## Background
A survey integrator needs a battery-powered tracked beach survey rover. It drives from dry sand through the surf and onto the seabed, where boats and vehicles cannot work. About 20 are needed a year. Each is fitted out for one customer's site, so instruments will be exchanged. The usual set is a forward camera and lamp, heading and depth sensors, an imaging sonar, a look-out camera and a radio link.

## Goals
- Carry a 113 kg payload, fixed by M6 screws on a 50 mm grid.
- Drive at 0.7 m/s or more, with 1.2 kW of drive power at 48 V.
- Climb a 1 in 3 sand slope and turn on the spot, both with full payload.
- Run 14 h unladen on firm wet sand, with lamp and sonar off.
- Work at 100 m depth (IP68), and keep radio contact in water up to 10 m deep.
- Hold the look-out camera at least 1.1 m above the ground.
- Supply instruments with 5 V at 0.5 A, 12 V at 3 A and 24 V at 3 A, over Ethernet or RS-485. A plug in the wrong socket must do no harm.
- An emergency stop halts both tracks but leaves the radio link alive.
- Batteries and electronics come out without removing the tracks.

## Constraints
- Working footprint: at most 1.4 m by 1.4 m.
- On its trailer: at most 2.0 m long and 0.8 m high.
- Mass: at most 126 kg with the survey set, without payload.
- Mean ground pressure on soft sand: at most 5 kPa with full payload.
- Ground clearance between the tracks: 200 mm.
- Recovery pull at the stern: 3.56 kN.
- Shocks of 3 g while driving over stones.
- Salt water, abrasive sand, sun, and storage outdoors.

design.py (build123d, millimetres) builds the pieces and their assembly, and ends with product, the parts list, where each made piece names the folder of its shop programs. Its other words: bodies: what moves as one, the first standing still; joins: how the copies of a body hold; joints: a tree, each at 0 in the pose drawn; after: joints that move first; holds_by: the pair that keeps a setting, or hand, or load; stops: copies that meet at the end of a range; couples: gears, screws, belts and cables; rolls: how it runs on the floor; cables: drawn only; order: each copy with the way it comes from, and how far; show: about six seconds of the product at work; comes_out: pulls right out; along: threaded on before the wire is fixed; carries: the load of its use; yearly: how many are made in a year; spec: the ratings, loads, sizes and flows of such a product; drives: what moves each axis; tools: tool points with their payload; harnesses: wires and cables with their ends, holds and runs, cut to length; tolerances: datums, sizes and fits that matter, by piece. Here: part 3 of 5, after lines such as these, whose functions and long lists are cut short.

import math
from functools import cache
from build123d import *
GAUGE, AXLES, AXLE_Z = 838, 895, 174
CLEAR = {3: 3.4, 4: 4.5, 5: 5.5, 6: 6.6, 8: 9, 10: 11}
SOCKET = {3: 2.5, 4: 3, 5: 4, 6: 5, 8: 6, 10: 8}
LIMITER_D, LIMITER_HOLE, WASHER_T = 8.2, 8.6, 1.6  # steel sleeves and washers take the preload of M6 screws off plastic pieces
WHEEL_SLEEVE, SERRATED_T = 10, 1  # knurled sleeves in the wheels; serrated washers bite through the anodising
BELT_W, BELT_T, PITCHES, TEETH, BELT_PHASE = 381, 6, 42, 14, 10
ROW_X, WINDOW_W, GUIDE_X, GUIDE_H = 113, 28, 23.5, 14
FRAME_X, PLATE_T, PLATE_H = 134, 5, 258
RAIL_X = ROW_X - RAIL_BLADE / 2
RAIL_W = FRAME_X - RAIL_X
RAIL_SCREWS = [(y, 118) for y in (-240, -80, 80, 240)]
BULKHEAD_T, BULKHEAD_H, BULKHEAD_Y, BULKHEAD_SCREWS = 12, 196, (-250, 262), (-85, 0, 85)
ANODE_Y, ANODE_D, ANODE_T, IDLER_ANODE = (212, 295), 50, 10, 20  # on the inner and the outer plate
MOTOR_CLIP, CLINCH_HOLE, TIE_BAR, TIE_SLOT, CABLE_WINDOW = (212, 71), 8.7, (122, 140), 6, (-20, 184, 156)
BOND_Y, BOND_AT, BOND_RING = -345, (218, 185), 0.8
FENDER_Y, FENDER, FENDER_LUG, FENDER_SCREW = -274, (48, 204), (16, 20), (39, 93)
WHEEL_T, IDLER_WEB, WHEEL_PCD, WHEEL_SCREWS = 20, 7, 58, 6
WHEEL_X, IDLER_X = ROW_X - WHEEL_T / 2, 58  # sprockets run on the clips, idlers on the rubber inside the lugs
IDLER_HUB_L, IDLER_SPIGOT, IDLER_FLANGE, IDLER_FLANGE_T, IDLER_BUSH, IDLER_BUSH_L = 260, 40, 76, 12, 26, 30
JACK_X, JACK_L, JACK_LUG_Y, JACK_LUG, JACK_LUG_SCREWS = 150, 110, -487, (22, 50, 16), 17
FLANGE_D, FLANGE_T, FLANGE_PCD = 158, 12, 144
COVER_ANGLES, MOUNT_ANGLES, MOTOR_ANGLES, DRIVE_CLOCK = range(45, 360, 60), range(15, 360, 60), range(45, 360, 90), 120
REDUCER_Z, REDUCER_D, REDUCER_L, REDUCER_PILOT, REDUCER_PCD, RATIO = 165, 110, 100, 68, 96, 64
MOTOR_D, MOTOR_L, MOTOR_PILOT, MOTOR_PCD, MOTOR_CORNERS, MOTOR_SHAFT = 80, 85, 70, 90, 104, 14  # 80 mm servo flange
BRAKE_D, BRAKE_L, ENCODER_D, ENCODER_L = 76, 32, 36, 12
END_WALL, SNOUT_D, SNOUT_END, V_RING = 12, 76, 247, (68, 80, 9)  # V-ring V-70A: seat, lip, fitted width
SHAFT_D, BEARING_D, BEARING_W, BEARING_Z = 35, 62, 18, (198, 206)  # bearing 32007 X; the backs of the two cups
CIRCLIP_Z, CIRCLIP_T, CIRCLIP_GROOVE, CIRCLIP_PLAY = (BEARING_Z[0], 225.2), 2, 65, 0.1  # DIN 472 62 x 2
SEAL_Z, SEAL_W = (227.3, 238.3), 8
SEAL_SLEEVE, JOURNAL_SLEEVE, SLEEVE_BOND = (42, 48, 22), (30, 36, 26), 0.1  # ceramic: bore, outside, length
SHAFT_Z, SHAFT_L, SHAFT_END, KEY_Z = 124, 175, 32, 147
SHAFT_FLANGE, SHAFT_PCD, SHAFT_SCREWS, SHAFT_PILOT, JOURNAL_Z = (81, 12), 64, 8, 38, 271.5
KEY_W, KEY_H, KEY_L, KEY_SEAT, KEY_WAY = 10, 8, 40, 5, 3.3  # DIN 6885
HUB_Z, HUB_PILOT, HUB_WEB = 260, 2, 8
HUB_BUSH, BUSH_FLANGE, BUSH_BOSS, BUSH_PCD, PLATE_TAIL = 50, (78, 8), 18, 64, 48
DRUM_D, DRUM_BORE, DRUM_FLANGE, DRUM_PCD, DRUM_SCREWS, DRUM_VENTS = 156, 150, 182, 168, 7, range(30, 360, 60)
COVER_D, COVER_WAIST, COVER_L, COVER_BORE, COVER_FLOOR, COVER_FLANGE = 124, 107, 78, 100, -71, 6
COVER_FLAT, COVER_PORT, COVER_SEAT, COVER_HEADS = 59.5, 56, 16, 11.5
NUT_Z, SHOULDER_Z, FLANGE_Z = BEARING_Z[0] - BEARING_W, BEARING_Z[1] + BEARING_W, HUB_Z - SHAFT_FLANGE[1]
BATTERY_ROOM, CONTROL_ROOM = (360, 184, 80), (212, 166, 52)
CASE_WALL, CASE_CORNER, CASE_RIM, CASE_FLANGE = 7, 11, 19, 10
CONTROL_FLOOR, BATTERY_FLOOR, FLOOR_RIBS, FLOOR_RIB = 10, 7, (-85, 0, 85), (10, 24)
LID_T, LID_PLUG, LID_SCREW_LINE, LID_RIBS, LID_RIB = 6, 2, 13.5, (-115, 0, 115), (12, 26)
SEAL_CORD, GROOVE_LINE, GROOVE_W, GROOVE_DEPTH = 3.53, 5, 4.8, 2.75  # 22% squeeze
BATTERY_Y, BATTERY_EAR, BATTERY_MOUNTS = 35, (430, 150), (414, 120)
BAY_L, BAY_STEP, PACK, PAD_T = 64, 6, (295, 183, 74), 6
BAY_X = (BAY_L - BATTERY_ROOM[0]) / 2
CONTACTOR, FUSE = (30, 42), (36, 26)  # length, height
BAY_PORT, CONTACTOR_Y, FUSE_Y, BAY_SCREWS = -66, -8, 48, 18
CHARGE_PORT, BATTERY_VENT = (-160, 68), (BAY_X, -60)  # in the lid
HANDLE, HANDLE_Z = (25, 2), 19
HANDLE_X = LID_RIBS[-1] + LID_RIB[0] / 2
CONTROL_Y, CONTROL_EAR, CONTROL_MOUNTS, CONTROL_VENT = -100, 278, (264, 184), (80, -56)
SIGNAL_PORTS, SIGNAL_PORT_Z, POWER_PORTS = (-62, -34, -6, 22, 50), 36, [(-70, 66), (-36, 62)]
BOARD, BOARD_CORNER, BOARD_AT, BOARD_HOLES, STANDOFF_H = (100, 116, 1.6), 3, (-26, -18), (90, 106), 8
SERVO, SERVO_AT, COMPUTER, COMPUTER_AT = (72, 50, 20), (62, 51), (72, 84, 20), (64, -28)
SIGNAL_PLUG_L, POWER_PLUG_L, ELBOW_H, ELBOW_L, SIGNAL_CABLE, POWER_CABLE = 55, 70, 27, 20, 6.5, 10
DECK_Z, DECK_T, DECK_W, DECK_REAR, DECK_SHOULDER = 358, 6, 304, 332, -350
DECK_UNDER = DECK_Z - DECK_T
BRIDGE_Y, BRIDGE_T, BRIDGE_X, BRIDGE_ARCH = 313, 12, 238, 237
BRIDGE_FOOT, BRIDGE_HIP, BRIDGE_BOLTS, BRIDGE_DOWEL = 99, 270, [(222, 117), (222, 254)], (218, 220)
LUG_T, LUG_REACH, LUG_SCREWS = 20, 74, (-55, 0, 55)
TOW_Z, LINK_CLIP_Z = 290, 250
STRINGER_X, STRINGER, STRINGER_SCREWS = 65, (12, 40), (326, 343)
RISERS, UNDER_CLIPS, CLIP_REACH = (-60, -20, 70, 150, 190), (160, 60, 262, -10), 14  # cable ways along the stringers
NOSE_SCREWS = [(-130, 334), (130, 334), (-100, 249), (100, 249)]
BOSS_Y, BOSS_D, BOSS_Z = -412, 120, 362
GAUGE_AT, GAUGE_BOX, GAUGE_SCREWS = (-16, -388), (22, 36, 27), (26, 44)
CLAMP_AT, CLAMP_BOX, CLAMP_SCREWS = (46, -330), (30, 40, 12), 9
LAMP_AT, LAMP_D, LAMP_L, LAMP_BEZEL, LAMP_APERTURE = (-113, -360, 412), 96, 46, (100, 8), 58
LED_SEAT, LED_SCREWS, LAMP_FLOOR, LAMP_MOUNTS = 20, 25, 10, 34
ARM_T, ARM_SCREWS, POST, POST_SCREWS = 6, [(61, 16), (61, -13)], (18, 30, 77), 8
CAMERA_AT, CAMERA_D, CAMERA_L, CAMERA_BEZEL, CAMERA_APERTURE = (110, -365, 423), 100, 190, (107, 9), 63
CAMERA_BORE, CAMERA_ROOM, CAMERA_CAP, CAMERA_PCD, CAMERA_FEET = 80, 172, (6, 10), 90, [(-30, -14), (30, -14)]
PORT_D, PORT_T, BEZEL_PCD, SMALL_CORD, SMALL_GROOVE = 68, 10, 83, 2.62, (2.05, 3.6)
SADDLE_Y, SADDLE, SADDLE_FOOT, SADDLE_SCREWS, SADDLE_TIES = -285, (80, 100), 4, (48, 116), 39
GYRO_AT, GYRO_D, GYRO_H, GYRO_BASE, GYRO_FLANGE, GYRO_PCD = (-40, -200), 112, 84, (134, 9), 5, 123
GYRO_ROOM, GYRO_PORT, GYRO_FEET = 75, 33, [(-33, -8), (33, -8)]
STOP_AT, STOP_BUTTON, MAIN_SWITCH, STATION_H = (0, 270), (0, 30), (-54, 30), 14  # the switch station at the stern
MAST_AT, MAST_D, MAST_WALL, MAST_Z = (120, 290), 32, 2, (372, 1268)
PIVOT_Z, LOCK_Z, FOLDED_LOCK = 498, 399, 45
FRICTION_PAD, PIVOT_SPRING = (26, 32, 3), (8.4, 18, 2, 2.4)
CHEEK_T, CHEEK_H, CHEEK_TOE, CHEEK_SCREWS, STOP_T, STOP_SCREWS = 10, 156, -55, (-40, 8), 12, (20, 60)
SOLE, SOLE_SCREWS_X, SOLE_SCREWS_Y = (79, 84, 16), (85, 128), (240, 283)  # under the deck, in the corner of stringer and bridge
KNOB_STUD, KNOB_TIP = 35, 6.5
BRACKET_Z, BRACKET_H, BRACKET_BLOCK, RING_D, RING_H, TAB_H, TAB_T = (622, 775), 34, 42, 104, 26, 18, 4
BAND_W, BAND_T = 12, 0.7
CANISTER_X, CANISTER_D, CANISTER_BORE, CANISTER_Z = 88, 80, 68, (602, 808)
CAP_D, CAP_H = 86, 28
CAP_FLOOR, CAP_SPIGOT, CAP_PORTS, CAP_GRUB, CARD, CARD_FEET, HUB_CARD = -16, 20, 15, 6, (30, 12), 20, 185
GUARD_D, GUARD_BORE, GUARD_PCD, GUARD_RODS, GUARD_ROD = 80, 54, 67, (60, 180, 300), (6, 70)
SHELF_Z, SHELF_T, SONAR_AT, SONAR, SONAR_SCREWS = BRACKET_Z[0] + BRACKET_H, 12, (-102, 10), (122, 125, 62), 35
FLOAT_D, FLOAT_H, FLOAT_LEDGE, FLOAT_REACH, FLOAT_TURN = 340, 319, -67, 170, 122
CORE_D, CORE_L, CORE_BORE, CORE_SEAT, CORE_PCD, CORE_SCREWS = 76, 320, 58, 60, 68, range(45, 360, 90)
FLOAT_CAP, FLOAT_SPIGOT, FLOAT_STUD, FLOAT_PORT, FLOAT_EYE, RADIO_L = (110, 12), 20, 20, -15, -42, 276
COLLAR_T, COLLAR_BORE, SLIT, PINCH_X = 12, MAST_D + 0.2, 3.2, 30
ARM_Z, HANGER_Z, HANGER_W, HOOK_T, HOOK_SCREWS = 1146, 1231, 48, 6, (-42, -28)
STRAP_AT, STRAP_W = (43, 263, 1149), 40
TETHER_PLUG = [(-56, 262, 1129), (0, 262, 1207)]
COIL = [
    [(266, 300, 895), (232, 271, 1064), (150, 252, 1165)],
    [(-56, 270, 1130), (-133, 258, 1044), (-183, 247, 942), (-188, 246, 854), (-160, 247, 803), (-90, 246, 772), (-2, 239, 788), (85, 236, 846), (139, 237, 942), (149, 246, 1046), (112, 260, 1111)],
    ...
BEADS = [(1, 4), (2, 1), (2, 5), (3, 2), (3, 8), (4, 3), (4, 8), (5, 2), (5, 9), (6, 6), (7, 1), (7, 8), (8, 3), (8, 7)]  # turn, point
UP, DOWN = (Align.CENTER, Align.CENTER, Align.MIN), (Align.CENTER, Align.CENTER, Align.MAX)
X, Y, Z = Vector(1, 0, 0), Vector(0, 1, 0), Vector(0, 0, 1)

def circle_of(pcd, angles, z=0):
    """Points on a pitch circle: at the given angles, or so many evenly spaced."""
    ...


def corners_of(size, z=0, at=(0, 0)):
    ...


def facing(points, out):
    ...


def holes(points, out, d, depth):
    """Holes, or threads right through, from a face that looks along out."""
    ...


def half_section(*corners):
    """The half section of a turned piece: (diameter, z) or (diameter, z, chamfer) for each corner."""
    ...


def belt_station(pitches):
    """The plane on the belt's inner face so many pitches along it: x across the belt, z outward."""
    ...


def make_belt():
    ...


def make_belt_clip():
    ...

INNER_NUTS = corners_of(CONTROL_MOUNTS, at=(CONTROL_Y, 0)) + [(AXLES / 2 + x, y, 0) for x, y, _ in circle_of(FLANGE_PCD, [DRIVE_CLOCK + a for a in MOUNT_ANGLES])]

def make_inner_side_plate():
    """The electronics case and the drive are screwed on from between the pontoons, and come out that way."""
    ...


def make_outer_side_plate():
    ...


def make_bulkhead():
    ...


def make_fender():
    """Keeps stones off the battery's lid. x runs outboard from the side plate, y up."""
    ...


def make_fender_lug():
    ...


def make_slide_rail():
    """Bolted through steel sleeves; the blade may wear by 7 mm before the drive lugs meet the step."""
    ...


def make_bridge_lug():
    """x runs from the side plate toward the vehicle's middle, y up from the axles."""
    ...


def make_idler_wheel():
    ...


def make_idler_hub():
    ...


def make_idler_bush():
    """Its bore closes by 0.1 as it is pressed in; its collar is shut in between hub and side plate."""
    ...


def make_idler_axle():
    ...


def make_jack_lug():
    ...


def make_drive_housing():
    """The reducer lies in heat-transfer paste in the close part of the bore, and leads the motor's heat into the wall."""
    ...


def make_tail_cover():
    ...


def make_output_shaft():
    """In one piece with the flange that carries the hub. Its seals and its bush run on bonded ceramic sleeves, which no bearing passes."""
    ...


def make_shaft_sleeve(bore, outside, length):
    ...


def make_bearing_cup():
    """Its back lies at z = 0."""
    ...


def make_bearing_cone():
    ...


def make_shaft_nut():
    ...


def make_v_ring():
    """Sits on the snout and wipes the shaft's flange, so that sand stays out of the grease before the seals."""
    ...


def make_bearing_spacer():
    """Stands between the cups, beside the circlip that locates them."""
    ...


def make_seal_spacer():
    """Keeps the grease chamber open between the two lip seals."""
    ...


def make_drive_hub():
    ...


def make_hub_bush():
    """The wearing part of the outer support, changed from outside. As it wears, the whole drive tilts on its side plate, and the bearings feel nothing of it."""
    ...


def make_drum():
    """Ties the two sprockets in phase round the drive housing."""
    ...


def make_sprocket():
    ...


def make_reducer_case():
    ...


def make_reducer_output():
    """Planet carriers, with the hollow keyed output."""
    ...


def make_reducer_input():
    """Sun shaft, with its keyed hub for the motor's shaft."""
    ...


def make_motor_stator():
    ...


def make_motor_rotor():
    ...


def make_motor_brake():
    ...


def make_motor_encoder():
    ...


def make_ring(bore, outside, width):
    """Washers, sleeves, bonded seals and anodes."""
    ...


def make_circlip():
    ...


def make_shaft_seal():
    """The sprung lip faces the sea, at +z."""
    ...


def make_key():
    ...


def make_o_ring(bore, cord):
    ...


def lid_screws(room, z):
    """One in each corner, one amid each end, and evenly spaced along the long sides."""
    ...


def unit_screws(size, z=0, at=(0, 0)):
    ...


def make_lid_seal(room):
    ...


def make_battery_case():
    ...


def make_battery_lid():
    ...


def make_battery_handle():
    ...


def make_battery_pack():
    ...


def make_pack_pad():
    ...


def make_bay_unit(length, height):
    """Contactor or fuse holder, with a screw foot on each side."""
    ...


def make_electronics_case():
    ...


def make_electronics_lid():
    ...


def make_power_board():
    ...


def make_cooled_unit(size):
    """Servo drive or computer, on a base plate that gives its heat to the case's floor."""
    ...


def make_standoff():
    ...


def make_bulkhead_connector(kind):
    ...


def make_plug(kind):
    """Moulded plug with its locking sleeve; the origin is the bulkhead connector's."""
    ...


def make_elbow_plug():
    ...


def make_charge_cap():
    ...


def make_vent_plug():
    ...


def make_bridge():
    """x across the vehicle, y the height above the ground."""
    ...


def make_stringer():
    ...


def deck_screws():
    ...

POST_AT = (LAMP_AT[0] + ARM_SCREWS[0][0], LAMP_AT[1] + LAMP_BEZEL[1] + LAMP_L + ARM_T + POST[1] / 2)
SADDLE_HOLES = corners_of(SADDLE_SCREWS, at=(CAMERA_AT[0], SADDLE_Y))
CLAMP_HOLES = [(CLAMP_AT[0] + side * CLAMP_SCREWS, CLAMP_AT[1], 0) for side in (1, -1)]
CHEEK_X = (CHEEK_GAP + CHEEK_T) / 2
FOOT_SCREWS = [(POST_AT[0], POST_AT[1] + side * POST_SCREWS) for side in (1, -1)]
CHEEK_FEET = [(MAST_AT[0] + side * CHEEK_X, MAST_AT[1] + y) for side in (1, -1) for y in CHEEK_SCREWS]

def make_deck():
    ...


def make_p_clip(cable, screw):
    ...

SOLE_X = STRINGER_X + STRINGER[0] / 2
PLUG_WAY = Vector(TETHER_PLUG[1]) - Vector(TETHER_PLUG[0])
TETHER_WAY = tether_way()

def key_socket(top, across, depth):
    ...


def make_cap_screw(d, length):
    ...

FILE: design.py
@cache
def make_countersunk_screw(d, length):
    with BuildPart() as screw:
        revolve(half_section((0, -length), (d, -length, 0.1 * d), (d, -0.62 * d), (2.24 * d, 0), (0, 0)), Axis.Z)
        key_socket(0, SOCKET[d] - 1, 0.43 * d)
    return screw.part


@cache
def make_wheel_screw():
    with BuildPart() as screw:
        revolve(half_section((0, -30), (6, -30, 0.6), (6, 0), (13.6, 0), (13.6, 1.2), (10, 1.2), (5.5, 3.3), (0, 3.3)), Axis.Z)
        key_socket(3.3, 4, 2.1)
    return screw.part


@cache
def make_set_screw():
    with BuildPart() as screw:
        revolve(half_section((0, -8), (3, -8, 0.35), (3, 0), (0, 0)), Axis.Z)
        key_socket(0, 1.5, 2)
    return screw.part


@cache
def make_jack_screw():
    with BuildPart() as screw:
        with BuildSketch():
            RegularPolygon(6.5, 6, major_radius=False)
        extrude(amount=5.3)
        revolve(half_section((0, -JACK_L), (8, -JACK_L, 0.6), (8, 0), (0, 0)), Axis.Z)
    return screw.part


@cache
def make_nut(d, across, height, collar=0):
    with BuildPart() as nut:
        with BuildSketch():
            RegularPolygon(across / 2, 6, major_radius=False)
        extrude(amount=height)
        if collar:
            Cylinder(across / 2 - 0.6, height + collar, align=UP)
        holes([(0, 0, 0)], -Z, d, height + collar)
    return nut.part


@cache
def make_clinch_nut():
    with BuildPart() as nut:
        revolve(half_section((6, -0.9), (8.7, -0.9), (8.7, 0), (11, 0), (11, 4), (6, 4)), Axis.Z)
    return nut.part


@cache
def make_insert(d, length):
    with BuildPart() as insert:
        revolve(half_section((d, -length), (d + 1, -length), (d + 1, 0), (d, 0)), Axis.Z)
    return insert.part


@cache
def make_dowel():
    with BuildPart() as dowel:
        revolve(half_section((0, 0), (8, 0, 0.8), (8, 30, 0.8), (0, 30)), Axis.Z)
        holes(circle_of(8, (60, 180, 300)), -Z, 0.8, 15)  # grooves, whose raised lips grip the hole
    return dowel.part


@cache
def make_star_knob():
    with BuildPart() as knob:
        with BuildSketch(Plane.XY.offset(13)) as star:
            Circle(20)
            with PolarLocations(22.4, 7):
                Circle(6, mode=Mode.SUBTRACT)
            fillet(star.vertices(), 2.4)
        extrude(amount=13)
        fillet(knob.faces().sort_by(Axis.Z)[-1].edges(), 1.2)
        Cylinder(7, 13, align=UP)
        holes([(0, 0, 0)], -Z, 9, 15)
    return knob.part


@cache
def make_knob_stud():
    with BuildPart() as stud:
        revolve(half_section((0, -KNOB_STUD), (8, -KNOB_STUD, 4 - KNOB_TIP / 2), (8, 0), (9, 0), (9, 15), (0, 15)), Axis.Z)
    return stud.part


# ---------------------------------------------------------------- where each copy stands


def frame(origin, z_dir, x_dir):
    return Location(Plane(origin=origin, x_dir=x_dir, z_dir=z_dir))


def each(frames, *places):
    return [base * place for base in frames for place in places]


FLIP = Rot(180, 0, 0)
OUTBOARD = frame((0, 0, 0), X, Y)  # x aft, y up, z outboard
SIDES, HANDS = ("left", "right"), (1, -1)
BELTS = [Pos(hand * GAUGE / 2, 0, AXLE_Z) for hand in HANDS]
PONTOONS = [BELTS[0], BELTS[1] * Rot(0, 180, 0)]  # the right one is the left one rolled over
SKIN_X = FRAME_X + PLATE_T
IDLERS = each(PONTOONS, Pos(0, -AXLES / 2, 0) * OUTBOARD)
DRIVE_AXES = each(PONTOONS, Pos(-SKIN_X, AXLES / 2, 0) * OUTBOARD)
DRIVES = [axis * Rot(0, 0, hand * DRIVE_CLOCK) for axis, hand in zip(DRIVE_AXES, HANDS)]
WHEELS = [axis * Rot(0, 0, -hand * BELT_PHASE) for axis, hand in zip(DRIVE_AXES, HANDS)]
MOTORS = each(DRIVES, Pos(0, 0, REDUCER_Z - REDUCER_L))
COVERS = each(DRIVES, Pos(0, 0, -FLANGE_T))
BATTERY_TOP, CONTROL_TOP, BAY_Z = BATTERY_FLOOR + BATTERY_ROOM[2], CONTROL_FLOOR + CONTROL_ROOM[2], BATTERY_FLOOR + BAY_STEP
CONTROL_SIDE = CONTROL_ROOM[0] / 2 + CASE_WALL
BATTERIES = each(PONTOONS, Pos(SKIN_X + CASE_FLANGE - BATTERY_TOP, BATTERY_Y, 0) * OUTBOARD)
CONTROLS = each(PONTOONS, frame((CONTROL_TOP - CASE_FLANGE - SKIN_X, CONTROL_Y, 0), -X, -Y))
FENDERS = each(PONTOONS, frame((SKIN_X, FENDER_Y, 0), -Y, X))
FENDER_LUGS = each(PONTOONS, *[Pos(SKIN_X, FENDER_Y + FENDER_LUG[0] / 2, side * FENDER_SCREW[1]) * OUTBOARD for side in (1, -1)])
BUSH_SEATS = each(DRIVE_AXES, *map(Pos, circle_of(BUSH_PCD, 4, 2 * SKIN_X + BUSH_FLANGE[1])))
ANODE_SEATS = [place for pontoon, wheel, idler in zip(PONTOONS, WHEELS, IDLERS) for place in (  # both side plates, the drive's shaft and the idler's hub
    pontoon * frame((-SKIN_X, ANODE_Y[0], 0), -X, Y), pontoon * frame((SKIN_X, ANODE_Y[1], 0), X, Y), wheel * Pos(0, 0, SHAFT_Z + SHAFT_L),
    idler * Pos(circle_of(WHEEL_PCD, [180 / WHEEL_SCREWS], IDLER_FLANGE_T - IDLER_X)[0]))]
ANODES = each(ANODE_SEATS, Pos(0, 0, SERRATED_T))
RAIL_SEATS = each(PONTOONS, *[frame((side * RAIL_X, y, up * z), X * side, Y) for side in (-1, 1) for up in (1, -1) for y, z in RAIL_SCREWS])
IDLER_SEATS = each(IDLERS, *[place for side in (-1, 1) for place in facing(circle_of(WHEEL_PCD, WHEEL_SCREWS, side * IDLER_X), Z * side)])
SPROCKETS = each(WHEELS, Pos(0, 0, SKIN_X - WHEEL_X - WHEEL_T), Pos(0, 0, SKIN_X + WHEEL_X + WHEEL_T) * FLIP)
BEARINGS = each(DRIVES, Pos(0, 0, BEARING_Z[0]) * FLIP, Pos(0, 0, BEARING_Z[1]))
DRIVE_SEATS = each(DRIVES, *facing(circle_of(FLANGE_PCD, MOUNT_ANGLES, -FLANGE_T), -Z))
BATTERY_SEATS = each(BATTERIES, *facing(corners_of(BATTERY_MOUNTS, BATTERY_TOP), Z))
CONTROL_SEATS = each(CONTROLS, *facing(corners_of(CONTROL_MOUNTS, CONTROL_TOP), Z))
BATTERY_LIDS = each(BATTERIES, Pos(0, 0, BATTERY_TOP))
CHARGE_SOCKETS = each(BATTERY_LIDS, Pos(*CHARGE_PORT, LID_T))
HANDLE_SEATS = each(BATTERY_LIDS, *[frame((side * (HANDLE_X + HANDLE[1]), 0, HANDLE_Z), X * side, Y) for side in (-1, 1)])
BONDS = [place for pontoon, hand in zip(PONTOONS, HANDS) for place in (pontoon * frame((-SKIN_X, BOND_Y, 0), -X, Y), frame((hand * BOND_AT[0], -BRIDGE_Y - BRIDGE_T, BOND_AT[1]), -Y, X))]
PACK_X = BAY_L / 2
LUGS = [frame((hand * (GAUGE / 2 - SKIN_X), end * (BRIDGE_Y - LUG_T / 2), AXLE_Z), Y * hand, -X * hand) for hand in HANDS for end in (-1, 1)]
LAMP = frame((LAMP_AT[0], LAMP_AT[1] + LAMP_BEZEL[1] + LAMP_L, LAMP_AT[2]), -Y, X)
CAMERA = frame((CAMERA_AT[0], CAMERA_AT[1] + CAMERA_BEZEL[1] + CAMERA_L, CAMERA_AT[2]), -Y, X)
GYRO = Pos(*GYRO_AT, DECK_Z)
MAST = Pos(*MAST_AT, 0)
CANISTER = MAST * Pos(CANISTER_X, 0, 0)
CAPS = [CANISTER * Pos(0, 0, CANISTER_Z[0]), CANISTER * Pos(0, 0, CANISTER_Z[1]) * Rot(0, 180, 0)]
FLOAT_ARM = MAST * Pos(0, 0, ARM_Z) * Rot(0, 0, FLOAT_TURN - 180)
FLOAT = FLOAT_ARM * Pos(-FLOAT_REACH - FLOAT_STUD, 0, -FLOAT_CAP[1] - CORE_L / 2)  # stowed with its towing end up
FLOAT_CAPS = each([FLOAT, FLOAT * FLIP], Pos(0, 0, CORE_L / 2))
FLOAT_PORTS = each(FLOAT_CAPS, Pos(FLOAT_PORT, 0, FLOAT_CAP[1]) * Rot(0, 0, 75))
RADIO = FLOAT_CAPS[0] * frame((0, 0, -FLOAT_SPIGOT), -Z, Y)
HANGER = MAST * Pos(0, 0, HANGER_Z)
MASTHEAD = MAST * Pos(0, 0, MAST_Z[1] + 6)
SADDLE_FEET = each([Pos(0, 0, DECK_Z)], *map(Pos, SADDLE_HOLES))
SONAR_FEET = [MAST * Pos(SONAR_AT[0] + side * SONAR_SCREWS, SONAR_AT[1], SHELF_Z) for side in (1, -1)]
CHEEK_OUT = CHEEK_X + CHEEK_T / 2
PIVOT_SEATS = [MAST * frame((side * CHEEK_OUT, 0, PIVOT_Z), X * side, Y) for side in (1, -1)]
GUARD = CAPS[1] * Pos(0, 0, -CAP_H) * FLIP
ELBOW_TURN = 225

POWER_SOCKETS = [place for battery, control, cover in zip(BATTERIES, CONTROLS, COVERS) for place in (  # four a side
    battery * Pos(BAY_X, BAY_PORT, 0) * FLIP, *[control * Pos(*p, 0) * FLIP for p in POWER_PORTS], cover * frame((COVER_FLAT, 0, -COVER_PORT), X, Y))]
CASE_SOCKETS = each(CONTROLS, *[frame((-CONTROL_SIDE, y, SIGNAL_PORT_Z), -X, Z) for y in SIGNAL_PORTS])
DECK_SOCKETS = [LAMP * FLIP, CAMERA * Pos(0, 0, -CAMERA_CAP[0]) * FLIP, GYRO * Pos(0, GYRO_PORT, 0) * FLIP]
CAP_SOCKETS = each(CAPS, *[Pos(0, side * CAP_PORTS, -CAP_H) * Rot(0, 0, ELBOW_TURN) * FLIP for side in (-1, 1)])
SMALL_SOCKETS = CASE_SOCKETS + DECK_SOCKETS + CAP_SOCKETS[2:] + CAP_SOCKETS[:2] + FLOAT_PORTS[:1]  # the last three take angled plugs
SOCKET_KINDS = ["Link", *["Signal"] * 4, "Link", *["Signal"] * 3, "Switch", *["Signal"] * 8]
SOCKETS = {
    "Power": POWER_SOCKETS[:2] + POWER_SOCKETS[4:6], "Motor": POWER_SOCKETS[2:4] + POWER_SOCKETS[6:],
    **{kind: [place for place, its in zip(SMALL_SOCKETS, SOCKET_KINDS) if its == kind] for kind in ("Link", "Switch", "Signal")},
}


def riser_clip(hand, y):
    return frame((hand * (STRINGER_X + STRINGER[0] / 2), y, DECK_UNDER - STRINGER[1] / 2), X * hand, -Y)


def under_clip(hand, y, across=False):
    way = -Y if across else -X * hand
    return frame(Vector(hand * STRINGER_X, y, DECK_UNDER - STRINGER[1]) - way * CLIP_REACH, -Z, way)


SIGNAL_CLIPS = {
    "lamp": riser_clip(-1, RISERS[0]), "depth": riser_clip(1, RISERS[1]), "camera": riser_clip(1, RISERS[2]), "mast left": riser_clip(1, RISERS[3]), "mast right": riser_clip(1, RISERS[4]),
    "stop": under_clip(-1, UNDER_CLIPS[0]), "crossing": under_clip(-1, UNDER_CLIPS[1], across=True), "tether": under_clip(1, UNDER_CLIPS[2]), "gyro": under_clip(-1, UNDER_CLIPS[3]),
    "link": frame((0, BRIDGE_Y, LINK_CLIP_Z + CLIP_REACH), -Y, -Z),
}
POWER_CLIPS = [frame((hand * (GAUGE / 2 - SKIN_X), MOTOR_CLIP[0], AXLE_Z + MOTOR_CLIP[1] + CLIP_REACH), -X * hand, -Z) for hand in HANDS]


AT = {
    "Belt": BELTS,
    "Belt clip": each(BELTS, *[Location(belt_station(k)) * Pos(side * ROW_X, 0, 0) for k in range(PITCHES) for side in (1, -1)]),
    "Inner side plate": each(PONTOONS, Pos(-SKIN_X, 0, 0) * OUTBOARD),
    "Outer side plate": each(PONTOONS, Pos(FRAME_X, 0, 0) * OUTBOARD),
    "Bulkhead": each(PONTOONS, *[frame((0, y + BULKHEAD_T / 2, 0), -Y, X) for y in BULKHEAD_Y]),
    "Frame screw": each(PONTOONS, *[frame((side * SKIN_X, y, z), X * side, Y) for side in (-1, 1) for y in BULKHEAD_Y for z in BULKHEAD_SCREWS]),
    "Slide rail": each(PONTOONS, *[frame((side * RAIL_X, 0, 0), X * side, Y * way) for side in (-1, 1) for way in (1, -1)]),
    "Rail screw": each(RAIL_SEATS, Pos(0, 0, RAIL_W + PLATE_T)),
    "Rail sleeve": RAIL_SEATS,
    "Rail washer": each(RAIL_SEATS, FLIP),
    "Rail nut": each(RAIL_SEATS, Pos(0, 0, -WASHER_T) * FLIP),
    "Bridge lug": LUGS,
    "Lug screw": each(LUGS, *facing([(-PLATE_T, y, 0) for y in LUG_SCREWS], -X)),
    "Bridge dowel": [frame((hand * BRIDGE_DOWEL[0], end * (BRIDGE_Y - 16), BRIDGE_DOWEL[1]), Y * end, X) for hand in HANDS for end in (-1, 1)],
    "Anode": ANODES[:3] + ANODES[4:7],
    "Idler anode": ANODES[3::4],
    "Anode washer": ANODE_SEATS,
    "Anode screw": each(ANODES, Pos(0, 0, ANODE_T)),
    "Bond washer": each(BONDS, Pos(0, 0, BOND_RING)),
    "Bond screw": each(BONDS, Pos(0, 0, BOND_RING + 1)),
    "Fender": FENDERS,
    "Fender screw": each(FENDERS, *[Pos(FENDER_SCREW[0], side * FENDER_SCREW[1], PLATE_T) for side in (1, -1)]),
    "Fender lug": FENDER_LUGS,
    "Fender lug screw": each(FENDER_LUGS, Pos(0, 0, -PLATE_T) * FLIP),
    "Inner clinch nut": each(PONTOONS, *[Pos(-FRAME_X, y, z) * OUTBOARD for y, z, _ in INNER_NUTS]),
    "Idler wheel": each(IDLERS, Pos(0, 0, -IDLER_X - WHEEL_T), Pos(0, 0, IDLER_X + WHEEL_T) * FLIP),
    "Idler hub": IDLERS,
    "Idler bush": each(IDLERS, Pos(0, 0, -IDLER_HUB_L / 2), Pos(0, 0, IDLER_HUB_L / 2) * FLIP),
    "Idler screw": each(IDLER_SEATS, Pos(0, 0, WHEEL_T)),
    "Idler sleeve": IDLER_SEATS,
    "Idler axle": IDLERS,
    "Jack lug": each(PONTOONS, *[frame((side * SKIN_X, JACK_LUG_Y, 0), -Y, X * side) for side in (-1, 1)]),
    "Jack lug screw": each(PONTOONS, *[frame((side * FRAME_X, JACK_LUG_Y, up * JACK_LUG_SCREWS), -X * side, Y) for side in (-1, 1) for up in (1, -1)]),
    "Jack screw": each(PONTOONS, *[frame((side * JACK_X, JACK_LUG_Y - JACK_LUG[2] / 2, 0), -Y, Z) for side in (-1, 1)]),
    "Jack nut": each(PONTOONS, *[frame((side * JACK_X, JACK_LUG_Y + JACK_LUG[2] / 2, 0), Y, Z) for side in (-1, 1)]),
    "Drive housing": DRIVES,
    "Drive screw": each(DRIVE_SEATS, Pos(0, 0, SERRATED_T)),
    "Drive washer": DRIVE_SEATS,
    "Tail cover": COVERS,
    "Cover O-ring": each(COVERS, Pos(0, 0, 4 + GROOVE_W / 2)),
    "Cover screw": each(COVERS, *facing(circle_of(FLANGE_PCD, COVER_ANGLES, -COVER_FLANGE), -Z)),
    "Reducer case": each(DRIVES, Pos(0, 0, REDUCER_Z)),
    "Reducer output": each(WHEELS, Pos(0, 0, REDUCER_Z)),
    "Reducer input": each(DRIVES, Pos(0, 0, REDUCER_Z)),
    "Reducer screw": each(DRIVES, *facing(circle_of(REDUCER_PCD, 4, REDUCER_Z + END_WALL + 1), Z)),
    "Bonded seal": each(DRIVES, *facing(circle_of(REDUCER_PCD, 4, REDUCER_Z + END_WALL), Z)),
    "Motor stator": MOTORS,
    "Motor rotor": MOTORS,
    "Motor brake": each(MOTORS, Pos(0, 0, -MOTOR_L)),
    "Motor encoder": each(MOTORS, Pos(0, 0, -MOTOR_L - BRAKE_L)),
    "Motor screw": each(MOTORS, *facing(circle_of(MOTOR_PCD, MOTOR_ANGLES, -8), -Z)),
    "Output shaft": each(WHEELS, Pos(0, 0, SHAFT_Z)),
    "Shaft key": each(WHEELS, *[frame((side * (SHAFT_END / 2 - KEY_SEAT), 0, KEY_Z), X * side, Z) for side in (1, -1)]),
    "Shaft nut": each(WHEELS, Pos(0, 0, NUT_Z) * FLIP),
    "Seal sleeve": each(WHEELS, Pos(0, 0, FLANGE_Z - SEAL_SLEEVE[2])),
    "Journal sleeve": each(WHEELS, Pos(0, 0, JOURNAL_Z)),
    "Bearing inner ring": BEARINGS,
    "Bearing outer ring": BEARINGS,
    "Bearing spacer": each(DRIVES, Pos(0, 0, BEARING_Z[1]) * FLIP),
    "Circlip": each(DRIVES, *[Pos(0, 0, z) for z in CIRCLIP_Z]),
    "Shaft seal": each(DRIVES, *[Pos(0, 0, z) for z in SEAL_Z]),
    "V-ring": each(DRIVES, Pos(0, 0, FLANGE_Z - V_RING[2])),
    "Seal spacer": each(DRIVES, Pos(0, 0, SEAL_Z[0] + SEAL_W)),
    "Drive hub": each(WHEELS, Pos(0, 0, HUB_Z)),
    "Shaft screw": each(WHEELS, *map(Pos, circle_of(SHAFT_PCD, SHAFT_SCREWS, HUB_Z + HUB_PILOT + HUB_WEB))),
    "Hub bush": each(DRIVE_AXES, Pos(0, 0, 2 * SKIN_X) * FLIP),
    "Bush washer": BUSH_SEATS,
    "Bush screw": each(BUSH_SEATS, Pos(0, 0, 1)),
    "Hub screw": each(WHEELS, *facing(circle_of(DRUM_PCD, DRUM_SCREWS, SKIN_X + WHEEL_X + WHEEL_T + HUB_WEB), Z)),
    "Drum": each(WHEELS, Pos(0, 0, SKIN_X)),
    "Sprocket": SPROCKETS,
    "Sprocket sleeve": each(SPROCKETS, *map(Pos, circle_of(DRUM_PCD, DRUM_SCREWS))),
    "Sprocket screw": each(WHEELS, *facing(circle_of(DRUM_PCD, DRUM_SCREWS, SKIN_X - WHEEL_X - WHEEL_T), -Z)),
    "Battery case": BATTERIES,
    "Battery lid": BATTERY_LIDS,
    "Battery lid O-ring": each(BATTERIES, Pos(0, 0, BATTERY_TOP - GROOVE_DEPTH + SEAL_CORD / 2)),
    "Battery lid screw": each(BATTERIES, *facing(lid_screws(BATTERY_ROOM, BATTERY_TOP + LID_T), Z)),
    "Battery handle": BATTERY_LIDS,
    "Handle washer": HANDLE_SEATS,
    "Handle screw": each(HANDLE_SEATS, Pos(0, 0, 1)),
    "Battery screw": each(BATTERY_SEATS, Pos(0, 0, SERRATED_T)),
    "Battery washer": BATTERY_SEATS,
    "Clinch nut": each(BATTERIES, *facing(corners_of(BATTERY_MOUNTS, BATTERY_TOP - CASE_FLANGE - PLATE_T), -Z)),
    "Battery pack": each(BATTERIES, Pos(PACK_X, 0, BATTERY_FLOOR)),
    "Pack pad": each(BATTERIES, Pos(PACK_X, 0, BATTERY_FLOOR + PACK[2])),
    "Contactor": each(BATTERIES, Pos(BAY_X, CONTACTOR_Y, BAY_Z)),
    "Main fuse": each(BATTERIES, Pos(BAY_X, FUSE_Y, BAY_Z)),
    "Bay screw": each(BATTERIES, *[Pos(BAY_X + side * BAY_SCREWS, y, BAY_Z + 3) for y in (CONTACTOR_Y, FUSE_Y) for side in (1, -1)]),
    "Vent plug": [place for lid, control, cover in zip(BATTERY_LIDS, CONTROLS, COVERS)
                  for place in (lid * Pos(*BATTERY_VENT, LID_T), control * Pos(*CONTROL_VENT, CONTROL_TOP + LID_T), cover * Pos(0, 0, -COVER_L) * FLIP)] + FLOAT_PORTS[1:],
    "Electronics case": CONTROLS,
    "Electronics lid": each(CONTROLS, Pos(0, 0, CONTROL_TOP)),
    "Electronics lid O-ring": each(CONTROLS, Pos(0, 0, CONTROL_TOP - GROOVE_DEPTH + SEAL_CORD / 2)),
    "Electronics lid screw": each(CONTROLS, *facing(lid_screws(CONTROL_ROOM, CONTROL_TOP + LID_T), Z)),
    "Case screw": each(CONTROL_SEATS, Pos(0, 0, SERRATED_T)),
    "Case washer": CONTROL_SEATS,
    "Power board": each(CONTROLS, Pos(*BOARD_AT, CONTROL_FLOOR + STANDOFF_H)),
    "Standoff": each(CONTROLS, *map(Pos, corners_of(BOARD_HOLES, CONTROL_FLOOR, BOARD_AT))),
    "Board screw": each(CONTROLS, *map(Pos, corners_of(BOARD_HOLES, CONTROL_FLOOR + STANDOFF_H + BOARD[2], BOARD_AT))),
    "Servo drive": each(CONTROLS, Pos(*SERVO_AT, CONTROL_FLOOR)),
    "Computer": each(CONTROLS, Pos(*COMPUTER_AT, CONTROL_FLOOR)),
    "Unit screw": each(CONTROLS, *map(Pos, unit_screws(SERVO, CONTROL_FLOOR + 3, SERVO_AT) + unit_screws(COMPUTER, CONTROL_FLOOR + 3, COMPUTER_AT))),
    "Power socket": SOCKETS["Power"],
    "Power plug": SOCKETS["Power"],
    "Motor socket": SOCKETS["Motor"],
    "Motor plug": SOCKETS["Motor"],
    "Link socket": SOCKETS["Link"],
    "Link plug": SOCKETS["Link"],
    "Switch socket": SOCKETS["Switch"],
    "Switch plug": SOCKETS["Switch"],
    "Charge socket": CHARGE_SOCKETS,
    "Charge cap": CHARGE_SOCKETS,
    "Signal socket": SOCKETS["Signal"],
    "Signal plug": SOCKETS["Signal"][:-3],
    "Elbow plug": SOCKETS["Signal"][-3:],
    "Power cable clip": POWER_CLIPS,
    "Cable clip": list(SIGNAL_CLIPS.values()),
    "Power clip screw": each(POWER_CLIPS, Pos(CLIP_REACH, 0, 3)),
    "Clip screw": each(SIGNAL_CLIPS.values(), Pos(CLIP_REACH, 0, 3)),
    "Bridge": [frame((0, end * BRIDGE_Y, 0), Y * end, -X * end) for end in (-1, 1)],
    "Bridge bolt": [frame((hand * x, end * (BRIDGE_Y + BRIDGE_T), z), Y * end, X) for end in (-1, 1) for hand in HANDS for x, z in BRIDGE_BOLTS],
    "Stringer": [Pos(hand * STRINGER_X, 0, DECK_UNDER) for hand in HANDS],
    "Stringer screw": [frame((hand * STRINGER_X, end * (BRIDGE_Y + BRIDGE_T), z), Y * end, X) for end in (-1, 1) for hand in HANDS for z in STRINGER_SCREWS],
    "Deck": [Pos(0, 0, DECK_Z)],
    "Deck screw": each([Pos(0, 0, DECK_Z)], *map(Pos, deck_screws())),
    "Nose": [Location()],
    "Nose insert": facing([(x, -BRIDGE_Y - BRIDGE_T, z) for x, z in NOSE_SCREWS], Y),
    "Nose screw": facing([(x, -BRIDGE_Y, z) for x, z in NOSE_SCREWS], Y),

    "Tow eye": [frame((0, BRIDGE_Y + BRIDGE_T, TOW_Z), Y, Z)],
    "Tow eye nut": [frame((0, BRIDGE_Y, TOW_Z), -Y, Z)],
    "Stop switch": [Pos(*STOP_AT, DECK_Z)],
    "Stop button": [Pos(*STOP_AT, DECK_Z) * Pos(*STOP_BUTTON, STATION_H)],
    "Main switch knob": [Pos(*STOP_AT, DECK_Z) * Pos(*MAIN_SWITCH, STATION_H)],
    "Stop switch nut": [Pos(*STOP_AT, DECK_UNDER) * FLIP],
    "Depth gauge": [Pos(*GAUGE_AT, BOSS_Z)],
    "Gauge insert": [Pos(GAUGE_AT[0] + x, GAUGE_AT[1], BOSS_Z) for x in GAUGE_SCREWS],
    "Gauge screw": [Pos(GAUGE_AT[0] + x, GAUGE_AT[1], BOSS_Z + 4) for x in GAUGE_SCREWS],
    "Cable clamp": [Pos(*CLAMP_AT, DECK_Z)],
    "Cable clamp screw": each([Pos(0, 0, DECK_Z + CLAMP_BOX[2])], *map(Pos, CLAMP_HOLES)),
    "Lamp housing": [LAMP],
    "Lamp bezel": [LAMP * Pos(0, 0, LAMP_L)],
    "LED plate": [LAMP * Pos(0, 0, LAMP_L - LED_SEAT - 2)],
    "LED": each([LAMP], *map(Pos, circle_of(32, (90, 210, 330), LAMP_L - LED_SEAT))),
    "LED plate screw": each([LAMP], *map(Pos, circle_of(2 * LED_SCREWS, (90, 270), LAMP_L - LED_SEAT))),
    "Lamp arm": [LAMP * Pos(0, 0, -ARM_T)],
    "Lamp screw": each([LAMP], *facing(circle_of(2 * LAMP_MOUNTS, (90, 270), -ARM_T), -Z), *facing([(*p, 0) for p in ARM_SCREWS], Z)),
    "Lamp post": [Pos(*POST_AT, DECK_Z)],
    "Foot screw": facing([(*p, DECK_UNDER) for p in FOOT_SCREWS], -Z),
    "Window": [LAMP * Pos(0, 0, LAMP_L - PORT_T - 0.2), CAMERA * Pos(0, 0, CAMERA_L - PORT_T - 0.2)],
    "Window O-ring": [LAMP * Pos(0, 0, LAMP_L - PORT_T / 2), CAMERA * Pos(0, 0, CAMERA_L - PORT_T / 2)],
    "Bezel screw": each([LAMP], *map(Pos, circle_of(BEZEL_PCD, 4, LAMP_L + LAMP_BEZEL[1] - 4))) + each([CAMERA], *map(Pos, circle_of(BEZEL_PCD, range(30, 360, 60), CAMERA_L + CAMERA_BEZEL[1] - 4))),
    "Camera housing": [CAMERA],
    "Camera bezel": [CAMERA * Pos(0, 0, CAMERA_L) * Rot(0, 0, 30)],
    "Camera cap": [CAMERA],
    "Camera cap O-ring": [CAMERA * Pos(0, 0, 3.5 + SMALL_GROOVE[1] / 2)],
    "Camera cap screw": each([CAMERA], *facing(circle_of(CAMERA_PCD, 4, -CAMERA_CAP[0]), -Z)),
    "Camera module": [CAMERA * Pos(0, 0, CAMERA_CAP[1])],
    "Camera lens": [CAMERA * Pos(0, 0, CAMERA_CAP[1])],
    "Module screw": [CAMERA * Pos(*p, CAMERA_CAP[1] + 3) for p in CAMERA_FEET] + [GYRO * Pos(*p, GYRO_BASE[1] + 3) for p in GYRO_FEET]
    + each([CAPS[0] * Pos(0, 0, CAP_FLOOR), RADIO], *map(Pos, circle_of(2 * CARD_FEET, 2, 2))),
    "Camera saddle": [Pos(CAMERA_AT[0], SADDLE_Y, DECK_Z)],
    "Saddle sleeve": SADDLE_FEET,
    "Saddle washer": each(SADDLE_FEET, Pos(0, 0, SADDLE_FOOT)),
    "Saddle screw": each(SADDLE_FEET, Pos(0, 0, SADDLE_FOOT + WASHER_T)),
    "Camera strap": [frame((CAMERA_AT[0], SADDLE_Y + side * SADDLE_TIES, CAMERA_AT[2]), -Y, X) for side in (1, -1)],
    "Gyro base": [GYRO],
    "Gyro O-ring": [GYRO * Pos(0, 0, GYRO_BASE[1] - SMALL_GROOVE[0] + SMALL_CORD / 2)],
    "Gyro": [GYRO * Pos(0, 0, GYRO_BASE[1])],
    "Gyro cover": [GYRO * Pos(0, 0, GYRO_BASE[1])],
    "Gyro cover screw": each([GYRO], *map(Pos, circle_of(GYRO_PCD, 4, GYRO_BASE[1] + GYRO_FLANGE))),
    "Mast cheek": [MAST * Pos(CHEEK_X, 0, DECK_Z) * OUTBOARD],
    "Far cheek": [MAST * Pos(-CHEEK_X, 0, DECK_Z) * OUTBOARD],
    "Friction pad": [MAST * Pos(0, 0, PIVOT_Z) * Rot(0, 0, turn) for turn in (0, 180)],
    "Mast sole": [Pos(SOLE_X, BRIDGE_Y, DECK_UNDER)],
    "Sole screw": facing([(SOLE_X - STRINGER[0], y, DECK_UNDER - SOLE[2] / 2) for y in SOLE_SCREWS_Y], -X) + facing([(x, BRIDGE_Y + BRIDGE_T, DECK_UNDER - SOLE[2] / 2) for x in SOLE_SCREWS_X], Y),
    "Cheek screw": facing([(*p, DECK_UNDER - SOLE[2]) for p in CHEEK_FEET], -Z),
    "Mast stop": [MAST * Pos(0, (MAST_D + STOP_T) / 2, DECK_Z)],
    "Mast stop screw": [MAST * frame((side * CHEEK_OUT, (MAST_D + STOP_T) / 2, DECK_Z + z), X * side, Y) for side in (1, -1) for z in STOP_SCREWS],
    "Pivot bolt": [PIVOT_SEATS[0] * Pos(0, 0, PIVOT_SPRING[3])],
    "Pivot nut": [PIVOT_SEATS[1] * Pos(0, 0, PIVOT_SPRING[3])],
    "Pivot spring washer": PIVOT_SEATS,
    "Star knob": [MAST * frame((CHEEK_OUT, 0, LOCK_Z), X, Y), FLOAT_ARM * Pos(-FLOAT_REACH, 0, COLLAR_T)],
    "Mast tube": [MAST * Pos(0, 0, MAST_Z[0])],
    "Mast heel": [MAST * Pos(0, 0, MAST_Z[0])],
    "Canister bracket": [MAST * Pos(0, 0, z) for z in BRACKET_Z],
    "Canister keeper": [CANISTER * Pos(0, 0, z + BRACKET_H / 2) for z in BRACKET_Z],
    "Canister band": [CANISTER * Pos(0, 0, z + BRACKET_H / 2) * Rot(0, 0, 150) for z in BRACKET_Z],
    "Mast band": [MAST * Pos(0, 0, z) for z in (BRACKET_Z[0] - TAB_H / 2, SHELF_Z + SHELF_T + BAND_W / 2, BRACKET_Z[1] - TAB_H / 2)],
    "Canister tube": CAPS[:1],
    "Canister cap": CAPS,
    "Canister O-ring": each(CAPS, Pos(0, 0, 13 + SMALL_GROOVE[1] / 2)),
    "Canister set screw": each(CAPS, *[frame((0, side * CANISTER_D / 2, CAP_GRUB), Y * side, X) for side in (1, -1)]),
    "Guard rod": each([GUARD], *map(Pos, circle_of(GUARD_PCD, GUARD_RODS))),
    "Guard ring": [GUARD * Pos(0, 0, GUARD_ROD[1])],
    "Guard screw": each([GUARD], *map(Pos, circle_of(GUARD_PCD, GUARD_RODS, GUARD_ROD[1] + PLATE_T))),
    "Mast hub": [CAPS[0] * Pos(0, 0, CAP_FLOOR)],
    "Sonar shelf": [MAST * Pos(0, 0, SHELF_Z)],
    "Sonar": [MAST * Pos(*SONAR_AT, SHELF_Z + SHELF_T)],
    "Sonar sleeve": SONAR_FEET,
    "Sonar washer": each(SONAR_FEET, FLIP),
    "Sonar screw": each(SONAR_FEET, Pos(0, 0, -WASHER_T) * FLIP),
    "Float arm": [FLOAT_ARM],
    "Float": [FLOAT],
    "Float core": [FLOAT],
    "Float cap": FLOAT_CAPS[1:],
    "Float keel": FLOAT_CAPS[:1],
    "Float O-ring": each(FLOAT_CAPS, Pos(0, 0, -4 - SMALL_GROOVE[1] / 2)),
    "Float washer": each(FLOAT_CAPS, *map(Pos, circle_of(CORE_PCD, CORE_SCREWS, FLOAT_CAP[1]))),
    "Float screw": each(FLOAT_CAPS, *map(Pos, circle_of(CORE_PCD, CORE_SCREWS, FLOAT_CAP[1] + 0.8))),
    "Float eye": [FLOAT_CAPS[0] * Pos(FLOAT_EYE, 0, FLOAT_CAP[1]) * Rot(0, 0, 30)],
    "Radio": [RADIO],
    "Radio collar": [RADIO * Pos(0, 0, RADIO_L - 30)],
    "Hanger": [HANGER],
    "Pinch screw": each([FLOAT_ARM, HANGER], frame((PINCH_X, -13, COLLAR_T / 2), -Y, X)),
    "Coil hook": [HANGER * frame((0, -HANGER_W / 2, 0), -Y, X)],
    "Hook screw": [HANGER * frame((x, -HANGER_W / 2 - HOOK_T, COLLAR_T / 2), -Y, X) for x in HOOK_SCREWS],
    "Coil strap": [frame(STRAP_AT, X, Z)],
    "Mast cap": [MAST * Pos(0, 0, MAST_Z[1])],
    "Masthead camera": [MASTHEAD],
    "Masthead lens": [MASTHEAD * frame((16, -20, 27), -Y, X)],
    "Tether": [Location()],
    "Bead": [facing([COIL[turn][k]], TETHER_WAY[COIL[turn][k]])[0] for turn, k in BEADS],
    "Tether plug": facing(TETHER_PLUG[:1], PLUG_WAY),
}
AT["Knob stud"] = AT["Star knob"]

if __name__ == "__main__":
    assembly = Compound(children=[
        *[place * make_belt() for place in AT["Belt"]],  # Belt
        *[place * make_belt_clip() for place in AT["Belt clip"]],  # Belt clip
        *[place * make_inner_side_plate() for place in AT["Inner side plate"]],  # Inner side plate
        *[place * make_outer_side_plate() for place in AT["Outer side plate"]],  # Outer side plate
        *[place * make_bulkhead() for place in AT["Bulkhead"]],  # Bulkhead
        *[place * make_cap_screw(6, 16) for place in AT["Frame screw"]],  # Frame screw
        *[place * make_slide_rail() for place in AT["Slide rail"]],  # Slide rail
        *[place * make_cap_screw(6, 50) for place in AT["Rail screw"]],  # Rail screw
        *[place * make_ring(CLEAR[6], LIMITER_D, RAIL_W) for place in AT["Rail sleeve"]],  # Rail sleeve
        *[place * make_ring(6.4, 18, WASHER_T) for place in AT["Rail washer"]],  # Rail washer
        *[place * make_nut(6, 10, 5.2, 1.8) for place in AT["Rail nut"]],  # Rail nut
        *[place * make_bridge_lug() for place in AT["Bridge lug"]],  # Bridge lug
        *[place * make_cap_screw(8, 20) for place in AT["Lug screw"]],  # Lug screw
        *[place * make_dowel() for place in AT["Bridge dowel"]],  # Bridge dowel
        *[place * make_ring(CLEAR[5], ANODE_D, ANODE_T) for place in AT["Anode"]],  # Anode
        *[place * make_ring(CLEAR[5], IDLER_ANODE, ANODE_T) for place in AT["Idler anode"]],  # Idler anode
        *[place * make_ring(5.3, 10, SERRATED_T) for place in AT["Anode washer"]],  # Anode washer
        *[place * make_cap_screw(5, 16) for place in AT["Anode screw"]],  # Anode screw
        *[place * make_ring(5.3, 10, 1) for place in AT["Bond washer"]],  # Bond washer
        *[place * make_cap_screw(5, 8) for place in AT["Bond screw"]],  # Bond screw
        *[place * make_fender() for place in AT["Fender"]],  # Fender
        *[place * make_cap_screw(6, 16) for place in AT["Fender screw"]],  # Fender screw
        *[place * make_fender_lug() for place in AT["Fender lug"]],  # Fender lug
        *[place * make_cap_screw(6, 16) for place in AT["Fender lug screw"]],  # Fender lug screw
        *[place * make_clinch_nut() for place in AT["Inner clinch nut"]],  # Inner clinch nut
        *[place * make_idler_wheel() for place in AT["Idler wheel"]],  # Idler wheel
        *[place * make_idler_hub() for place in AT["Idler hub"]],  # Idler hub
        *[place * make_idler_bush() for place in AT["Idler bush"]],  # Idler bush
        *[place * make_wheel_screw() for place in AT["Idler screw"]],  # Idler screw
        *[place * make_ring(CLEAR[6], WHEEL_SLEEVE, WHEEL_T) for place in AT["Idler sleeve"]],  # Idler sleeve
        *[place * make_idler_axle() for place in AT["Idler axle"]],  # Idler axle
        *[place * make_jack_lug() for place in AT["Jack lug"]],  # Jack lug
        *[place * make_cap_screw(6, 16) for place in AT["Jack lug screw"]],  # Jack lug screw
        *[place * make_jack_screw() for place in AT["Jack screw"]],  # Jack screw
        *[place * make_nut(8, 13, 6.8, 2.4) for place in AT["Jack nut"]],  # Jack nut
        *[place * make_drive_housing() for place in AT["Drive housing"]],  # Drive housing
        *[place * make_cap_screw(6, 25) for place in AT["Drive screw"]],  # Drive screw
        *[place * make_ring(6.4, 11, SERRATED_T) for place in AT["Drive washer"]],  # Drive washer
        *[place * make_tail_cover() for place in AT["Tail cover"]],  # Tail cover
        *[place * make_o_ring(106.5, SEAL_CORD) for place in AT["Cover O-ring"]],  # Cover O-ring
        *[place * make_cap_screw(6, 16) for place in AT["Cover screw"]],  # Cover screw
        *[place * make_reducer_case() for place in AT["Reducer case"]],  # Reducer case
        *[place * make_reducer_output() for place in AT["Reducer output"]],  # Reducer output
        *[place * make_reducer_input() for place in AT["Reducer input"]],  # Reducer input
        *[place * make_cap_screw(8, 25) for place in AT["Reducer screw"]],  # Reducer screw
        *[place * make_ring(8.7, 14, 1) for place in AT["Bonded seal"]],  # Bonded seal
        *[place * make_motor_stator() for place in AT["Motor stator"]],  # Motor stator
        *[place * make_motor_rotor() for place in AT["Motor rotor"]],  # Motor rotor
        *[place * make_motor_brake() for place in AT["Motor brake"]],  # Motor brake
        *[place * make_motor_encoder() for place in AT["Motor encoder"]],  # Motor encoder
        *[place * make_cap_screw(5, 16) for place in AT["Motor screw"]],  # Motor screw
        *[place * make_output_shaft() for place in AT["Output shaft"]],  # Output shaft
        *[place * make_key() for place in AT["Shaft key"]],  # Shaft key
        *[place * make_shaft_nut() for place in AT["Shaft nut"]],  # Shaft nut
        *[place * make_shaft_sleeve(*SEAL_SLEEVE) for place in AT["Seal sleeve"]],  # Seal sleeve
        *[place * make_shaft_sleeve(*JOURNAL_SLEEVE) for place in AT["Journal sleeve"]],  # Journal sleeve
        *[place * make_bearing_cone() for place in AT["Bearing inner ring"]],  # Bearing inner ring
        *[place * make_bearing_cup() for place in AT["Bearing outer ring"]],  # Bearing outer ring
        *[place * make_circlip() for place in AT["Circlip"]],  # Circlip
        *[place * make_shaft_seal() for place in AT["Shaft seal"]],  # Shaft seal
        *[place * make_v_ring() for place in AT["V-ring"]],  # V-ring
        *[place * make_bearing_spacer() for place in AT["Bearing spacer"]],  # Bearing spacer
        *[place * make_seal_spacer() for place in AT["Seal spacer"]],  # Seal spacer
        *[place * make_drive_hub() for place in AT["Drive hub"]],  # Drive hub
        *[place * make_countersunk_screw(8, 20) for place in AT["Shaft screw"]],  # Shaft screw
        *[place * make_hub_bush() for place in AT["Hub bush"]],  # Hub bush
        *[place * make_ring(5.3, 10, 1) for place in AT["Bush washer"]],  # Bush washer
        *[place * make_cap_screw(5, 14) for place in AT["Bush screw"]],  # Bush screw
        *[place * make_countersunk_screw(6, 40) for place in AT["Hub screw"]],  # Hub screw
        *[place * make_drum() for place in AT["Drum"]],  # Drum
        *[place * make_sprocket() for place in AT["Sprocket"]],  # Sprocket
        *[place * make_ring(CLEAR[6], WHEEL_SLEEVE, WHEEL_T) for place in AT["Sprocket sleeve"]],  # Sprocket sleeve
        *[place * make_wheel_screw() for place in AT["Sprocket screw"]],  # Sprocket screw
        *[place * make_battery_case() for place in AT["Battery case"]],  # Battery case
        *[place * make_battery_lid() for place in AT["Battery lid"]],  # Battery lid
        *[place * make_lid_seal(BATTERY_ROOM) for place in AT["Battery lid O-ring"]],  # Battery lid O-ring
        *[place * make_cap_screw(5, 14) for place in AT["Battery lid screw"]],  # Battery lid screw
        *[place * make_battery_handle() for place in AT["Battery handle"]],  # Battery handle
        *[place * make_ring(5.3, 10, 1) for place in AT["Handle washer"]],  # Handle washer
        *[place * make_cap_screw(5, 14) for place in AT["Handle screw"]],  # Handle screw
        *[place * make_cap_screw(6, 20) for place in AT["Battery screw"]],  # Battery screw
        *[place * make_ring(6.4, 11, SERRATED_T) for place in AT["Battery washer"]],  # Battery washer
        *[place * make_clinch_nut() for place in AT["Clinch nut"]],  # Clinch nut
        *[place * make_battery_pack() for place in AT["Battery pack"]],  # Battery pack
        *[place * make_pack_pad() for place in AT["Pack pad"]],  # Pack pad
        *[place * make_bay_unit(*CONTACTOR) for place in AT["Contactor"]],  # Contactor
        *[place * make_bay_unit(*FUSE) for place in AT["Main fuse"]],  # Main fuse
        *[place * make_cap_screw(3, 8) for place in AT["Bay screw"]],  # Bay screw
        *[place * make_vent_plug() for place in AT["Vent plug"]],  # Vent plug
        *[place * make_electronics_case() for place in AT["Electronics case"]],  # Electronics case
        *[place * make_electronics_lid() for place in AT["Electronics lid"]],  # Electronics lid
        *[place * make_lid_seal(CONTROL_ROOM) for place in AT["Electronics lid O-ring"]],  # Electronics lid O-ring
        *[place * make_cap_screw(5, 14) for place in AT["Electronics lid screw"]],  # Electronics lid screw
        *[place * make_cap_screw(6, 20) for place in AT["Case screw"]],  # Case screw
        *[place * make_ring(6.4, 11, SERRATED_T) for place in AT["Case washer"]],  # Case washer
        *[place * make_power_board() for place in AT["Power board"]],  # Power board
        *[place * make_standoff() for place in AT["Standoff"]],  # Standoff
        *[place * make_cap_screw(3, 8) for place in AT["Board screw"]],  # Board screw
        *[place * make_cooled_unit(SERVO) for place in AT["Servo drive"]],  # Servo drive
        *[place * make_cooled_unit(COMPUTER) for place in AT["Computer"]],  # Computer
        *[place * make_cap_screw(3, 8) for place in AT["Unit screw"]],  # Unit screw
        *[place * make_bulkhead_connector("Power") for place in AT["Power socket"]],  # Power socket
        *[place * make_plug("Power") for place in AT["Power plug"]],  # Power plug
        *[place * make_bulkhead_connector("Motor") for place in AT["Motor socket"]],  # Motor socket
        *[place * make_plug("Motor") for place in AT["Motor plug"]],  # Motor plug
        *[place * make_bulkhead_connector("Link") for place in AT["Link socket"]],  # Link socket
        *[place * make_plug("Link") for place in AT["Link plug"]],  # Link plug
        *[place * make_bulkhead_connector("Switch") for place in AT["Switch socket"]],  # Switch socket
        *[place * make_plug("Switch") for place in AT["Switch plug"]],  # Switch plug
        *[place * make_bulkhead_connector("Charge") for place in AT["Charge socket"]],  # Charge socket
        *[place * make_charge_cap() for place in AT["Charge cap"]],  # Charge cap
        *[place * make_bulkhead_connector("Signal") for place in AT["Signal socket"]],  # Signal socket
        *[place * make_plug("Signal") for place in AT["Signal plug"]],  # Signal plug
        *[place * make_elbow_plug() for place in AT["Elbow plug"]],  # Elbow plug
        *[place * make_p_clip(POWER_CABLE, 5) for place in AT["Power cable clip"]],  # Power cable clip
        *[place * make_p_clip(SIGNAL_CABLE, 6) for place in AT["Cable clip"]],  # Cable clip
        *[place * make_cap_screw(5, 8) for place in AT["Power clip screw"]],  # Power clip screw
        *[place * make_cap_screw(6, 12) for place in AT["Clip screw"]],  # Clip screw
        *[place * make_bridge() for place in AT["Bridge"]],  # Bridge
        *[place * make_cap_screw(10, 30) for place in AT["Bridge bolt"]],  # Bridge bolt
        *[place * make_stringer() for place in AT["Stringer"]],  # Stringer
        *[place * make_cap_screw(6, 25) for place in AT["Stringer screw"]],  # Stringer screw
        *[place * make_deck() for place in AT["Deck"]],  # Deck
